Hello,

We supply sea kayaks, dinghies and small watercraft to hire fleets and shops, and we need our own folding grapnel anchor. Our customers stop over weed, sand and stones. They want an anchor that bites however it lands and stows without snagging anything. We expect to sell 10,000 a year.

Folded, it has to drop into the round holder on our decks, which is 65 mm across inside and takes 210 mm of length. Open, it should span at least 170 mm. Please keep it between 0.6 and 0.85 kg: lighter ones skate over weed, and heavier ones get left ashore.

A loaded kayak in a fresh wind pulls on its line with up to 300 N. One fluke may take all of that close to its point, and the boat may swing round and pull squarely across an anchor that is stuck. Nothing may bend for good in either case. A hand pushing with 100 N halfway along the back of an open fluke must not fold it.

People will open and close it with cold, wet hands, so no tools and no loose pieces. It has to stay open while it knocks about on stones, and stay shut on deck. When it wedges under a rock, the paddler must have a way to get it back.

The line goes on with our standard 6 mm shackle: 6 mm pin, 12 mm jaw, eyes up to 15 mm across. It must be able to swing to either side without binding.

The anchor lives in salt water and sand and is seldom rinsed. It should still look bright after several seasons. Our aim is a factory cost below 20 euros. How and where it is made is up to you.

Regards

---

**What the pull does to a small anchor**

The brief gives me three load cases. In the first, one fluke carries 300 N along the shank near its point. In the second, the crown is wedged and the line pulls 300 N across the top of the shank. In the third, a hand pushes 100 N on a fluke's back, which tries to fold it. The first two decide the metal and the third decides the lock.

The mass range and the salt settle the material early. An anchor that weighs 0.7 kg in steel would weigh about 0.25 kg in aluminium, well under the limit. Galvanised steel is cheap, but a sliding, folding anchor rubs its zinc off and does not stay bright. I take 316 stainless throughout, polished, and count on 205 MPa of yield.

**Four flukes in a 65 mm holder**

Three flukes would save a casting. But a grapnel rests on two points, and with three flukes these stand 60 degrees either side of straight down. With a reach of 99 mm they get only 49 mm below the shank's axis. Four flukes rest at 45 degrees and get 70 mm down, so I use four.

Each fluke folds up along the shank and swings out 75 degrees, so that its point leans 15 degrees toward the pull. The hinges sit 20 mm from the axis. Moving them 5 mm further out would ease the forces on the hinge, but the folded anchor would then fill the 65 mm holder. As drawn, it fits a 56 mm circle.

From hinge to point a fluke is 83 mm, which gives a span of about 198 mm. Every millimetre of fluke costs a millimetre of shank, because whatever holds the folded points must also lift clear of them. The heights add up to 190 mm; flukes of 115 mm would need more than 210 mm and miss the holder.

**Stopping a fluke at 75 degrees**

With the load 3 mm back from the point, the lever is 76 mm and the moment is 300 N × 76 mm = 22.8 N m. I let the fluke's root run on past its hinge as a heel, which swings up under a 45 degree ledge on the crown's hub. The arm there is about 12 mm, so the heel presses with 1.9 kN. It bears on about 27 mm², which makes 70 MPa.

The root is a fork, 15 mm wide and 14 mm deep, with two 3.5 mm cheeks astride a 7.2 mm ear. At the rivet hole the cheeks have a section modulus of 210 mm³, so they see 109 MPa. The blade is a spoon up to 27 mm wide, hollow toward the line. Folded neighbours clear each other by 1.3 mm, so it can't be much wider there. I estimate 135 MPa in the blade, to be confirmed by a pull test.

The rivet carries the heel force and the pull together, about 2.1 kN, in double shear. Its 6 mm body steps down to a 4.6 mm tail in the far cheek, where the shear is 1.05 kN / 16.6 mm² = 63 MPa. The step matters: setting a plain rivet would squeeze the fork onto the ear, while the shoulder keeps the slot at 8 mm.

**One collar for both locks**

Four separate locking pins would be fiddly with cold hands. A threaded nut on the shank would have to travel 61 mm between open and folded, which is 30 turns at 2 mm pitch, with sand in the thread. I choose a sliding collar that locks by a 90 degree twist.

The shank has two pairs of lugs, 61 mm apart. Two keyways let the collar pass them. At the lower pair its rim presses on the four open roots; at the upper pair a vee groove inside its cup holds the four folded points. Twisting brings 8 degree ramps under the lugs. Friction holds the wedge as long as its coefficient stays above tan 8° = 0.14, and the ramps take up 0.4 mm of casting scatter each way.

The 100 N push, taken 60 mm out, makes 6 N m. The rim bears about 6 mm from the hinge, so the collar is lifted with 1.0 kN. Even if one lug took it all, its root, 5 mm wide and over 7 mm high, would see less than 30 MPa of shear.

Knocks could still loosen a wedge. A spring latch would be one more piece to buy, fit and clog, which the cost aim and the sand both speak against. I cast the safeguard in. Under the collar's bore stand two sawtooth catches, and below one lug of each pair stands a stop lug. A loosened collar runs back from 90 to 62 degrees and meets the stop lug square, over 1.8 mm of height. If it is lifted over that, the lugs meet the square backs of two pockets at 45 degrees, which stop it at any lift above 1.2 mm. No single height gets past both.

**A shank that has to be two pieces**

The collar's bore is 16 mm, the shank's head is 28 mm wide and the crown is 55 mm across its ears. Neither end passes, so shank and crown are joined after the collar is on.

The sideways pull acts 142 mm above the crown and makes 42.6 N m. A 12 mm bar would see 251 MPa and bend. A 20 mm bar would add over 100 g, and its socket would leave the 22 mm hub with walls under 1 mm. A 15 mm bar sees 129 MPa. An M14 thread cut on it has a root of about 11.5 mm, which would see 285 MPa without help from preload, so I weld. The bar stands 11 mm deep in a drilled socket, with a fillet weld all round. At a throat of 3.2 mm the weld sees about 75 MPa.

The head has a 9 mm hole, dished so that the shackle meets at most 11 mm of metal within its 12 mm jaw. Below the crown is a ring with an 8 mm hole. Where snags are likely, the line is shackled to this ring and tied to the top eye with weak twine; a hard pull breaks the twine and draws the anchor out backwards.

**Castings, with 20 euros as the aim**

A shank milled from 28 mm bar would start as 0.78 kg of steel, more than the whole anchor weighs. Sand casting is cheaper, but too coarse for 3 mm stop lugs and catches that meet over 1.8 mm. At 10,000 a year, wax dies pay, so shank, crown, collar and fluke are investment cast. One die serves all four flukes.

The process shapes the parts. The shank's lugs, panel and eye all face along one die pull. The collar's die opens along its bore, with the keyways straight through. The fluke's slot lies along its pull. Sliding cast fits get real play, 1.0 mm at the bore and 0.8 mm at the fork, while the hinge holes are drilled. Rivets are cold headed from soft 316 wire, 40,000 a year. Nothing is bought complete.

**Putting it together**

The collar goes on the shank from below, a keyway passing the stop lugs, and is slid up to the neck. A jig sets the lugs to the crown's rivet holes, the joint is welded, and the socket's vent is welded shut. Both welds are dressed, pickled and polished while the collar is clear of them. Then each fluke goes over its ear, and its rivet is pushed in, spun down and dressed flush. Both locks are tried, and lugs or ramps dressed if needed.

**Check against the brief**

- Holder, 65 × 210 mm: met, 56 × 190 mm.
- Span of 170 mm: met, about 198 mm.
- Biting however it lands, and stowing without snagging: to be tested. Folded, the points are covered by the collar's cup.
- Mass, 0.6 to 0.85 kg: designed as 0.7 kg; I estimate 0.73 kg, to be weighed.
- 300 N on one fluke or across the shank: to be tested. Each sum taken alone stays below yield, but the rivet has little in hand: 1.05 kN × 3.95 mm / 21.2 mm³ = 196 MPa of bending. Its tail sees 1.05 kN × 1.75 mm / 9.56 mm³ = 192 MPa, with the shear on top. Both sums rest on assumed levers, so the rivet needs a thicker body and tail, or stronger wire, before release. The bar would yield at about 480 N.
- 100 N on a fluke's back: holds by the sums above, to be tested.
- Shackle: met at both eyes. The 6 mm pin has holes of 9 and 8 mm, and the 12 mm jaw spans at most 11 mm of head or 6.5 mm of ring, with room to swing 90 degrees each way.
- No tools or loose pieces: met. The effort with cold hands is to be tested.
- Recovery from a snag: provided by the crown ring, to be tested.
- Staying locked: to be tested. Without a spring, a collar resting on its catch rattles until it is wrung tight. Knocks that lift, twist, lower and twist it in that order could free it. This stays open: unless tumbling on stones shows that it holds, the collar must get a spring detent, which isn't in the model yet.
- Salt, sand and finish: polished 316 and open joints that rinse out; several seasons are to be tested.
- Cost: not costed, so a figure below 20 euros isn't shown. Casting, welding, riveting and polishing have to be priced first. Casting to shape, one fluke die and a lock without a spring serve it.

design.py (build123d, millimetres) builds the pieces and their assembly, and ends with product, the parts list, where each made piece names the folder of its shop programs. Its other words: bodies: what moves as one, the first standing still; joins: how the copies of a body hold; joints: a tree, each at 0 in the pose drawn; after: joints that move first; holds_by: the pair that keeps a setting, or hand, or load; lifted: off the floor for this move; stops: copies that meet at the end of a range; followers: pushed along until they touch; order: each copy with the way it comes from, and how far; show: about six seconds of the product at work; set: formed after fitting; pushed: stays until it is moved on; yearly: how many are made in a year; spec: the ratings, loads, sizes and flows of such a product; turn: leaves its place by turning.

FILE: design.py
"""Folding grapnel anchor, 0.7 kg, investment cast in 316 and mirror polished."""
from math import asin, cos, degrees, radians, sin, sqrt, tan

from build123d import *


# Heights run along the shank, from the foot of the crown eye.
LENGTH = 190
CAST_R, SMALL_R = 0.8, 0.5  # radii of cast corners

# Shank
BAR_D, NECK_Z = 15, 147
BORE, JAM_Z = 16, 152  # the collar's bore, and where the neck has grown to it
HEAD = [  # the teardrop: height, half width, half thickness
    (NECK_Z, BAR_D / 2, BAR_D / 2), (JAM_Z, BORE / 2, 7.8), (157, 9.1, 8.3), (162, 10.6, 8.7), (167, 12.1, 8.8), (172, 13.4, 8.4),
    (177, 14, 7.7), (181.5, 13.2, 6.9), (185.5, 10.8, 5.6), (188.3, 7.1, 3.7), (189.6, 3.5, 1.9), (LENGTH, 0.6, 0.4)]
# The eye takes a 6 mm shackle (jaw 12, eyes up to 15 across) and lets it swing 90 degrees each way: it is dished to 11 thick or less there
EYE_Z, EYE_HOLE, EYE_THROAT, EYE_EDGE = 180, 9, 4, 2.4
EYE_MOUTH, EYE_DISH = (2.8, -80), (10, 60)  # radius and angle of the round mouth, and of the hollow beyond it
LUG_W, LUG_L, LUG_FACE, LUG_R = 5, 8, 6, 11.5  # in opposed pairs
LUG_TURN = 45  # the lugs stand between the flukes
STOP_W, STOP_L, STOP_R, STOP_EDGE, STOP_DROP = 3, 3, 10, 0.3, 9.7  # a stop lug stands this far below each far lug, and runs inside the collar
FLAT_DEPTH = 0.5  # from lug to lug
PANEL_Z, PANEL_L, PANEL_W, PANEL_DEPTH = 139, 15, 8, 0.8
RIDGE, RIDGE_R = [(7.5, 153), (8.3, 164)], 0.8  # radius and height of its two ends

# Crown
HINGE_R, HINGE_Z = 20, 35
HUB, HUB_R, HUB_FOOT, HUB_LOW, LEDGE = 22, 3.5, 18, 29.5, 3  # it steps in at 45 degrees, and the heels bear under this ledge
EAR_T, EAR_R, EAR_ROOT, EAR_LOW, EAR_TOP, EAR_CORNER, EAR_HOLE = 7.2, 27.5, 24, 28, 42.5, 5, 6.2  # outline and hole
RING_D, RING_WIRE = 21, 6.5  # takes a 6 mm shackle
SOCKET_D, SOCKET_L, SOCKET_GAP, SOCKET_BEVEL, DRILL_POINT = 15.25, 12, 1, 1.5, 118  # the whole bar stands in it, clear of its floor
VENT_D, VENT_Z, VENT_TURN = 3, 31.5, 45  # lets the air out while the socket is welded, and is then welded shut and dressed flush

# Fluke: x runs from the rivet to the tip, z toward the hollow face
SWING = 75
ROOT_W, ROOT_H, SLOT_W, SLOT_END, RIM_EDGE = 15, 14, 8, 15.5, 0.6
BLADE = [  # x, half width, face, height of the flat side, back; radius and depth of the hollow
    (11, ROOT_W / 2, ROOT_H / 2, 13.8, -ROOT_H / 2, 12, -3.5),
    (17, 7.6, 6.9, 11.1, -5.9, 12, -0.7),
    (23, 8.3, 6.7, 7.4, -4.1, 13.5, 1.2),
    (29, 10, 6.4, 3.8, -2.8, 15.5, 2.4),
    (35, 11.9, 6.1, 2.2, -2.5, 18.5, 3.1),
    (41, 13.1, 5.9, 1.9, -2.4, 21, 3.5),
    (47, 13.6, 5.8, 1.9, -2.1, 22, 3.7),
    (53, 13.5, 5.8, 1.9, -1.6, 22, 3.7),
    (59, 12.7, 5.9, 1.9, -1, 20.5, 3.4),
    (65, 11.3, 6.1, 1.9, -0.1, 18, 3),
    (71, 9.1, 6.3, 1.9, 1.1, 14, 2.3),
    (76, 6.4, 6.6, 1.9, 2.4, 10, 1.4),
    (80, 3.7, 6.8, 1.9, 3.7, 7, 0.4),
    (83, 1, ROOT_H / 2, 1.9, 4.9, 4, -0.6)]
TIP, TIP_BACK = BLADE[-1][0], BLADE[-1][4]
TIP_LAND, SEAT_SLOPE = 0.6, 35  # the tip is bevelled on its hollow side, to the slope of its seat in the collar
HEEL_L, HEEL_GAP = 13.5, 0.6  # its toe hooks under the hub, and the rest clears it

# Rivet: its shoulder holds the fork open, and only the thin tail is upset. Countersunk and flush at both ends
RIVET_D, TAIL_D, RIVET_HEAD, RIVET_PLAY = 6, 4.5, 8, 0.1
HEAD_HOLE, TAIL_HOLE = RIVET_D + RIVET_PLAY, TAIL_D + RIVET_PLAY

# Collar
COLLAR_R, COLLAR_H, DOME_R, DOME_H, COLLAR_WALL, SKIRT_H = 26, 17, 13, 20, 2.5, 2
KEY_W, KEY_R = LUG_W + 1, LUG_R + 1
BLOCK_W, BLOCK_H, BLOCK_R, BLOCK_FOOT, BLOCK_TURN = 4.5, 5.5, 17, 24, -38
TWIST, POCKET_TWIST, CATCH_TWIST, LOCK_TWIST = 35, 45, 62, 90  # from the keyways in line: as it lies, at the pockets' backs, at the catch, and wrung tight
RAMP, LOCK_H = 8, 18.5  # ramps and lugs wedge face to face at this slope and height, and take up 0.4 of scatter each way
CATCH_H, CATCH_LAND, LEAD_IN = 1.8, 0.7, 45  # a seated collar that is knocked loose runs back until a catch meets the stop lug, over this height
POCKET, POCKET_END = 1.2, 60  # depth and twist: lifted over the catch, it is stopped by the pockets' backs until it is lowered again
SEAT_H, SEAT_FLANK = 14, 6  # a vee groove in the cup holds the folded tips, against a squeeze too

TILT = 41.2

# What follows from these
LEAN = radians(90 - SWING)
BAR_FOOT = EAR_TOP - SOCKET_L + SOCKET_GAP
RIM_RISE = COLLAR_WALL * tan(LEAN)  # the rim is coned to lie along the open roots
COLLAR_Z = HINGE_Z + (sqrt((COLLAR_R - COLLAR_WALL) ** 2 - (SLOT_W / 2) ** 2) - HINGE_R) * tan(LEAN) + ROOT_H / 2 / cos(LEAN)
LOWER_LUG = COLLAR_Z + LOCK_H
CATCH_Z = LOCK_H - STOP_DROP - CATCH_H  # above the collar's rim
STOW = HINGE_Z + TIP - (COLLAR_Z + SEAT_H)  # the groove sits on the folded tips
UPPER_LUG = LOWER_LUG + STOW
RAISED = JAM_Z - (COLLAR_Z + COLLAR_H + BLOCK_H)  # the blocks meet the neck
KEY_PLAY = degrees(asin(KEY_W / BORE) - asin(LUG_W / BORE)) - 0.2  # past the keyways' middle, until the blocks just meet the lugs
SHUT = SWING + degrees(asin((HINGE_R - ROOT_H / 2 - BAR_D / 2) / (TIP - 1)))  # one fluke alone folds until its tip meets the bar


def sawtooth(length):
    """A square back, a narrow crest and a lead-in; the crest's back corner is the origin."""
    return Polygon((0, 0), (0, -length), (CATCH_LAND + length / tan(radians(LEAD_IN)), -length), (CATCH_LAND, 0), align=None)


def make_shank():
    with BuildPart() as shank:
        # Teardrop head
        for z, half_w, half_t in HEAD:
            with BuildSketch(Plane.XY.offset(z)):
                Ellipse(half_w, half_t)
        loft()
        # Eye, flared widely from both sides
        with BuildSketch(Plane.XY.offset(EYE_Z)):
            with BuildLine():
                throat = Line((EYE_HOLE / 2, 0), (EYE_HOLE / 2, EYE_THROAT / 2))
                mouth = JernArc(throat @ 1, throat % 1, *EYE_MOUTH)
                dish = JernArc(mouth @ 1, mouth % 1, *EYE_DISH)
                Polyline(dish @ 1, (0, (dish @ 1).Y), (0, 0), throat @ 0)
            make_face()
            mirror(about=Plane.XZ)
        revolve(axis=Axis((0, 0, EYE_Z), (0, 1, 0)), mode=Mode.SUBTRACT)
        fillet(shank.faces().filter_by(GeomType.REVOLUTION).edges().filter_by(GeomType.BSPLINE), EYE_EDGE)
        # Bar
        with BuildSketch(Plane.XY.offset(BAR_FOOT)):
            Circle(BAR_D / 2)
        extrude(amount=NECK_Z - BAR_FOOT)
        # Flats between the lugs
        with BuildSketch(Plane.XY.offset(LOWER_LUG + LUG_L / 2)):
            with GridLocations(0, BAR_D, 1, 2):
                Rectangle(BAR_D, 2 * FLAT_DEPTH)
        extrude(amount=STOW, mode=Mode.SUBTRACT)
        # Marking panel
        with BuildSketch(Plane.XY.offset(PANEL_Z)):
            Rectangle(PANEL_W, BAR_D, align=(Align.CENTER, Align.MAX))
            Circle(BAR_D / 2 - PANEL_DEPTH, mode=Mode.SUBTRACT)
        extrude(amount=PANEL_L / 2, both=True, mode=Mode.SUBTRACT)
        # Ridge on the neck
        foot, top = (Vector(0, -r, z) for r, z in RIDGE)
        with BuildPart(Plane((foot + top) / 2, z_dir=top - foot)) as ridge:
            Cylinder(RIDGE_R, (top - foot).length)
            fillet(ridge.edges().filter_by(GeomType.CIRCLE), RIDGE_R - 0.1)
        # Two pairs of lugs, sloped above, and canted below like the collar's ramps
        with BuildPart(mode=Mode.PRIVATE) as lug:
            with BuildSketch(Plane.YZ):
                Polygon((0, -1), (LUG_R, -1), (LUG_R, LUG_FACE), (BAR_D / 2 - 1, LUG_L), (0, LUG_L), align=None)
            extrude(amount=LUG_W / 2, both=True)
            split(bisect_by=Plane.XY.rotated((0, RAMP, 0)))
            fillet(lug.edges(), SMALL_R)
        with Locations((0, 0, LOWER_LUG), (0, 0, UPPER_LUG)), PolarLocations(0, 2):
            add(lug.part)
        # Stop lugs, in line with the far lugs so that a keyway passes them
        with BuildPart(mode=Mode.PRIVATE) as stop:
            with BuildSketch(Plane.XZ.rotated((0, 0, 180))):
                with Locations((-STOP_W / 2, 0)):
                    sawtooth(STOP_L)
                Rectangle(STOP_W, 2 * STOP_L, mode=Mode.INTERSECT)
            extrude(amount=STOP_R)
            fillet(stop.edges(), STOP_EDGE)
        with Locations((0, 0, LOWER_LUG - STOP_DROP), (0, 0, UPPER_LUG - STOP_DROP)):
            add(stop.part)
    return shank.part


def make_crown(drilled=True):
    with BuildPart() as crown:
        # Four ears
        for side in (Plane.XZ, Plane.YZ):
            with BuildSketch(side) as ears:
                Polygon((0, EAR_ROOT), (EAR_R, EAR_LOW), (EAR_R, EAR_TOP), (0, EAR_TOP), align=None)
                fillet(ears.vertices().group_by(Axis.X)[-1], EAR_CORNER)
                mirror(about=Plane.YZ)
            extrude(amount=EAR_T / 2, both=True)
        # Square hub, with a ledge for the heels
        for z, width, corner in ((HUB_FOOT, RING_WIRE - 1, SMALL_R), (HUB_LOW - LEDGE, HUB - 2 * LEDGE, HUB_R - LEDGE),
                                 (HUB_LOW, HUB, HUB_R), (EAR_TOP, HUB, HUB_R)):
            with BuildSketch(Plane.XY.offset(z)):
                RectangleRounded(width, width, corner)
        loft(ruled=True)
        # Round the ears' roots, then their edges
        for radius, near, far in ((SMALL_R, HUB / 2 - 0.1, HUB / 2 + 0.1), (CAST_R, HUB / 2 + 2, 2 * EAR_R)):
            spots = {edge: sorted((abs(edge.center().X), abs(edge.center().Y))) for edge in crown.edges()}
            fillet([edge for edge, (across, out) in spots.items() if abs(across - EAR_T / 2) < 0.01 and near < out < far], radius)
        # Crown eye
        with Locations(Plane.XZ * Pos(0, RING_D / 2)):
            Torus((RING_D - RING_WIRE) / 2, RING_WIRE / 2)
        # Socket with its weld bevel and vent, and rivet holes
        if drilled:
            with Locations((0, 0, EAR_TOP)):
                CounterSinkHole(SOCKET_D / 2, SOCKET_D / 2 + SOCKET_BEVEL, SOCKET_L, counter_sink_angle=90)
            with Locations(Pos(0, 0, EAR_TOP - SOCKET_L) * Rot(180, 0, 0)):
                Cone(SOCKET_D / 2, 0, SOCKET_D / 2 / tan(radians(DRILL_POINT / 2)), align=(Align.CENTER, Align.CENTER, Align.MIN), mode=Mode.SUBTRACT)
            with BuildSketch(Plane.YZ.rotated((0, 0, VENT_TURN))), Locations((0, VENT_Z)):
                Circle(VENT_D / 2)
            extrude(amount=HUB, mode=Mode.SUBTRACT)
            for side in (Plane.XZ, Plane.YZ):
                with Locations(side * Pos(HINGE_R, HINGE_Z), side * Pos(-HINGE_R, HINGE_Z)):
                    Hole(EAR_HOLE / 2, EAR_T)
    return crown.part


def blade_section(half, face, side, back):
    """A flat face, two flat sides and a round back."""
    with BuildSketch() as section:
        with BuildLine():
            Polyline((-half, face - side), (-half, face), (half, face), (half, face - side))
            ThreePointArc((half, face - side), (0, back), (-half, face - side))
        make_face()
        fillet(section.vertices(), RIM_EDGE)
    return section.sketch


def make_fluke(drilled=True):
    stop, drop = HINGE_R - HUB / 2, HINGE_Z - HUB_LOW  # from the rivet to the hub's ledge
    with BuildPart() as fluke:
        # Blade and root
        for x, *sizes, _, _ in BLADE:
            with BuildSketch(Plane.YZ.offset(x)):
                add(blade_section(*sizes))
        loft()
        x, *sizes, _, _ = BLADE[0]
        with BuildSketch(Plane.YZ.offset(x)):
            add(blade_section(*sizes))
        extrude(amount=x + HEEL_L, dir=(-1, 0, 0))
        # Spoon hollow
        for x, _, face, _, _, radius, depth in BLADE:
            with BuildSketch(Plane.YZ.offset(x)):
                with Locations((0, face - depth + radius)):
                    Circle(radius)
        loft(mode=Mode.SUBTRACT)
        # Heel: a toe that stops under the hub's ledge, and a relief that clears the hub while folding
        with BuildSketch(Plane.XZ):
            with Locations(Rot(0, 0, SWING - 90)):
                Polygon((HEEL_GAP - stop, HEEL_GAP - drop), (HEEL_GAP - stop, 0), (0, 0), (0, ROOT_H),
                        (-2 * stop, ROOT_H), (-2 * stop, -drop - stop), align=None)
            Circle(stop - HEEL_GAP, mode=Mode.SUBTRACT)
        extrude(amount=ROOT_W, both=True, mode=Mode.SUBTRACT)
        # Bevel of the tip
        split(bisect_by=Plane(Pos(TIP, 0, TIP_BACK + TIP_LAND) * Rot(0, 90 - SEAT_SLOPE, 0)), keep=Keep.BOTTOM)
        # Fork
        with BuildSketch():
            RectangleRounded(2 * SLOT_END, SLOT_W, CAST_R)
        extrude(amount=ROOT_H, both=True, mode=Mode.SUBTRACT)
        # Holes for the rivet's body and tail, both countersunk
        if drilled:
            for side, hole in ((Plane.XZ, HEAD_HOLE), (Plane.ZX, TAIL_HOLE)):
                with Locations(side.offset(ROOT_W / 2)):
                    CounterSinkHole(hole / 2, RIVET_HEAD / 2, ROOT_W / 2, counter_sink_angle=90)
    return fluke.part


def sector(start, end):
    """Reaches from the collar's axis out past its rim."""
    return Polygon((0, 0), *(Vector(2 * COLLAR_R, 0).rotate(Axis.Z, angle) for angle in (start, end)), align=None)


def make_collar():
    cup_r = COLLAR_R - COLLAR_WALL
    seat = Vector(HINGE_R - TIP_BACK - TIP_LAND / 2, SEAT_H + TIP_LAND / 2 * tan(radians(SEAT_SLOPE)))  # the groove's root
    with BuildPart() as collar:
        # Dome with a coned rim; inside, a cup that gathers the tips into their groove
        with BuildSketch(Plane.XZ) as section:
            with BuildLine():
                outer = PolarLine(seat, SEAT_FLANK, -SEAT_SLOPE)
                inner = PolarLine(seat, seat.X - BORE / 2, 180 + SEAT_SLOPE, length_mode=LengthMode.HORIZONTAL)
                Polyline(inner @ 1, (BORE / 2, DOME_H), (DOME_R, DOME_H))
                Polyline((cup_r, SKIRT_H), (cup_r, 0), (COLLAR_R, RIM_RISE), (COLLAR_R, SKIRT_H))
                TangentArc((cup_r, SKIRT_H), outer @ 1, tangent=(0, 1))
                TangentArc((COLLAR_R, SKIRT_H), (DOME_R, DOME_H), tangent=(0, 1))
            make_face()
            corners = section.vertices()
            fillet([*corners.sort_by(Axis.Y)[:2], *(corners.sort_by_distance(end)[0] for end in (seat, inner @ 1))], SMALL_R)
        revolve(axis=Axis.Z)
        # Catches under the bore: they ride over the stop lug and drop behind it, and are bevelled to gather the tips
        with BuildPart(mode=Mode.PRIVATE) as catch:
            with BuildSketch(Plane.YZ), Locations(Pos(-STOP_W / 2, CATCH_Z) * Rot(0, 0, 180)):
                sawtooth(SEAT_H - CATCH_Z)
            extrude(amount=STOP_R)
            split(bisect_by=Plane(Pos(BORE / 2 + SMALL_R, 0, CATCH_Z) * Rot(0, -SEAT_SLOPE, 0)))
        with PolarLocations(0, 2, CATCH_TWIST):
            add(catch.part)
        # Each lug's track: level round the keyway, then a pocket with a square back, then a ramp up to the next block
        with BuildPart(mode=Mode.PRIVATE) as track:
            with BuildSketch(Plane.XY.offset(COLLAR_H)):
                sector(POCKET_TWIST, BLOCK_TURN + 180)
            extrude(amount=BLOCK_H)
            split(bisect_by=Plane(Rot(0, 0, LOCK_TWIST) * Pos(0, 0, LOCK_H) * Rot(RAMP, 0, 0)))
            with BuildSketch(Plane.XY.offset(COLLAR_H)):
                sector(BLOCK_TURN, POCKET_TWIST)
            extrude(amount=BLOCK_H)
            with BuildPart():
                for twist in (POCKET_TWIST, POCKET_END):
                    with BuildSketch(Plane.YZ.rotated((0, 0, twist))), Locations((-LUG_W / 2, COLLAR_H - POCKET)):
                        Polygon((0, 0), (LUG_W - SMALL_R, 0), (LUG_W - SMALL_R + BLOCK_H, BLOCK_H), (0, BLOCK_H), align=None)
                    extrude(amount=COLLAR_R)
                Cylinder(KEY_R, LENGTH, mode=Mode.INTERSECT)
        with PolarLocations(0, 2):
            add(track.part, mode=Mode.SUBTRACT)
        # Blocks, which meet the lugs when the keyways are in line
        with BuildPart(mode=Mode.PRIVATE) as block:
            with BuildSketch(Plane.XZ.rotated((0, 0, BLOCK_TURN))):
                Polygon((0, SEAT_H + 1), (seat.X + 1, SEAT_H + 1), (BLOCK_FOOT, COLLAR_H / 2 + 1), (BLOCK_R, COLLAR_H + BLOCK_H), (0, COLLAR_H + BLOCK_H), align=None)
                mirror(about=Plane.YZ)
            extrude(amount=BLOCK_W / 2, both=True)
            fillet(block.edges(), RIM_EDGE)
        add(block.part)
        # Bore and keyways
        with BuildSketch():
            Circle(BORE / 2)
            RectangleRounded(2 * KEY_R, KEY_W, CAST_R)
        extrude(amount=2 * COLLAR_H, mode=Mode.SUBTRACT)
    return collar.part


def make_rivet():
    end, head_cone, tail_cone = ROOT_W / 2, (RIVET_HEAD - RIVET_D) / 2, (RIVET_HEAD - TAIL_HOLE) / 2
    with BuildPart() as rivet:
        with BuildSketch(Plane.XZ):
            Polygon((0, -end), (RIVET_HEAD / 2, -end), (TAIL_HOLE / 2, tail_cone - end), (TAIL_HOLE / 2, -SLOT_W / 2), (RIVET_D / 2, -SLOT_W / 2),
                    (RIVET_D / 2, end - head_cone), (RIVET_HEAD / 2, end), (0, end), align=None)
        revolve(axis=Axis.Z)
    return rivet.part


RING_HEIGHT = (RING_D - RING_WIRE) / 2 * sqrt(1 - sin(radians(TILT)) ** 2 / 2) + RING_WIRE / 2
POSE = Pos(0, 0, RING_HEIGHT) * Rot(0, -TILT, 0) * Rot(0, 0, -45) * Pos(0, 0, -RING_D / 2)
HINGES = [POSE * Rot(0, 0, 90 * k) * Pos(HINGE_R, 0, HINGE_Z) * Rot(0, SWING - 90, 0) for k in range(4)]

if __name__ == "__main__":
    fluke, rivet = make_fluke(), make_rivet()
    assembly = Compound(children=[
        POSE * Rot(0, 0, LUG_TURN) * make_shank(),  # Shank-1
        POSE * Rot(0, 0, 90) * make_crown(),  # Crown-1
        POSE * Pos(0, 0, COLLAR_Z) * Rot(0, 0, LUG_TURN - 90 - TWIST) * make_collar(),  # Collar-1
        *[hinge * fluke for hinge in HINGES],  # Fluke
        *[hinge * Rot(90, 0, 0) * rivet for hinge in HINGES],  # Rivet
    ])

UP = Plane(POSE).z_dir
FLUKES = dict(enumerate(map(Plane, HINGES), 1))
EYE = (POSE * Pos(0, 0, EYE_Z + EYE_HOLE / 2)).position
OVER = CATCH_H + 0.2  # lift that clears the catch
LOCKING = [(TWIST, 0), (POCKET_TWIST + 8, OVER), (CATCH_TWIST + 1, OVER), (CATCH_TWIST + 1, 0), (LOCK_TWIST, 0)]  # twist and lift: over the catch, down, tight
PULL, PUSH = 300, 100  # newtons: on the line, and of a hand on a fluke's back
STEEL = {"material": "stainless steel 316", "finish": "polished stainless steel"}  # the castings are low-carbon CF3M, solution annealed

product = {
    "name": "Folding grapnel anchor, 0.7 kg",
    "yearly": 10000,
    "pieces": {**{name: {"folder": name.lower(), **STEEL} for name in ("Shank", "Crown", "Collar", "Fluke")},
               "Rivet": {"folder": "rivet", "set": True, **STEEL}},
    "bodies": {"shank": ["Shank-1", "Crown-1"], "collar": ["Collar-1"],
               **{f"fluke {n}": [f"Fluke-{n}", f"Rivet-{n}"] for n in FLUKES}},
    # The shank is TIG welded all round, a 3 mm fillet over the socket's bevel, in a jig that sets its lugs to the rivet holes.
    # This weld and the vent's are then dressed, pickled and polished. The beads are not drawn
    "joins": [["Shank-1", "Crown-1", "weld"],
              *[[f"Rivet-{n}", f"Fluke-{n}", "stake"] for n in FLUKES]],  # set on an orbital riveter, then dressed flush and passivated
    # A hand holds collar and flukes only on their way. Open or folded, the twisted collar holds the flukes;
    # it is itself wedged between them and a pair of lugs, and if the wedge slips, its catch stops it when seated and its pockets when lifted
    "joints": [
        {"name": "collar", "type": "turn-slide", "on": "shank", "moves": "collar", "at": (POSE * Pos(0, 0, COLLAR_Z)).position, "axis": UP,
         "range": {"slide": [0, RAISED], "turn": [TWIST - LOCK_TWIST, TWIST + KEY_PLAY]}, "after": {"collar.turn": TWIST}, "holds_by": "hand", "lifted": True},
        *[{"name": f"fold {n}", "type": "hinge", "on": "shank", "moves": f"fluke {n}", "at": p.origin, "axis": -p.y_dir, "range": [0, SHUT],
           "after": {"collar.turn": TWIST, "collar.slide": RAISED}, "holds_by": "hand", "lifted": True} for n, p in FLUKES.items()]],
    "stops": [{"joint": "collar.turn", "at": TWIST - LOCK_TWIST, "between": ["Collar-1", "Fluke-1"]},  # the ramps, under the lugs, wedge the rim on the roots
              {"joint": "collar.turn", "at": TWIST + KEY_PLAY, "between": ["Collar-1", "Shank-1"]},
              {"joint": "collar.slide", "at": 0, "between": ["Collar-1", "Fluke-1"]},
              {"joint": "collar.slide", "at": RAISED, "between": ["Collar-1", "Shank-1"]},
              *[{"joint": f"fold {n}", "at": 0, "between": [f"Fluke-{n}", "Crown-1"]} for n in FLUKES],
              *[{"joint": f"fold {n}", "at": SHUT, "between": [f"Fluke-{n}", "Shank-1"]} for n in FLUKES]],
    # As it is twisted, the stop lug lifts the collar over its catch, and the lugs' slopes bring it down again
    "followers": [{"joint": "collar.slide", "between": ["Collar-1", "Shank-1"], "pushed": True}],
    "order": [
        {"put": ["Shank-1"]},
        {"put": ["Collar-1"], "from": -UP, "travel": 30, "turn": {"at": POSE.position, "axis": UP, "angle": TWIST}},  # a keyway passes the stop lug
        {"put": ["Crown-1"], "from": -UP, "travel": 30},  # the collar is slid up to the neck while the crown is welded
        *[{"put": [f"Fluke-{n}"], "from": p.x_dir - p.z_dir * tan(LEAN), "travel": 30} for n, p in FLUKES.items()],
        *[{"put": [f"Rivet-{n}"], "from": -p.y_dir, "travel": 20} for n, p in FLUKES.items()]],

    "show": [
        {"move": {"collar.turn": TWIST}, "seconds": 0.4},
        {"move": {"collar.slide": RAISED}, "seconds": 0.7},
        {"move": {f"fold {n}": SWING for n in FLUKES}, "seconds": 0.9},
        {"move": {"collar.slide": STOW}, "seconds": 0.4},
        *[{"move": {"collar.turn": TWIST - twist, "collar.slide": STOW + lift}, "seconds": 0.15} for twist, lift in LOCKING + LOCKING[-2::-1]],
        {"move": {"collar.turn": TWIST}, "seconds": 0.3},
        {"move": {"collar.slide": RAISED}, "seconds": 0.4},
        {"move": {f"fold {n}": 0 for n in FLUKES}, "seconds": 0.9},
        {"move": {"collar.slide": 0}, "seconds": 0.7},
        *[{"move": {"collar.turn": TWIST - twist, "collar.slide": lift}, "seconds": 0.15} for twist, lift in LOCKING]],
    "spec": {"grams": 700,
             "loads": [{"on": "Fluke-1", "newtons": PULL, "way": -UP, "at": FLUKES[1].from_local_coords((TIP - 3, 0, 6))},  # one fluke has caught by its tip
                       {"on": "Fluke-2", "newtons": PUSH, "way": FLUKES[2].z_dir, "at": FLUKES[2].from_local_coords((60, 0, 0))},  # against the collar
                       {"on": "Shank-1", "newtons": PULL, "way": UP, "at": EYE},
                       {"on": "Shank-1", "newtons": PULL, "way": FLUKES[1].y_dir, "at": EYE}]},  # the boat has swung round a wedged crown
}
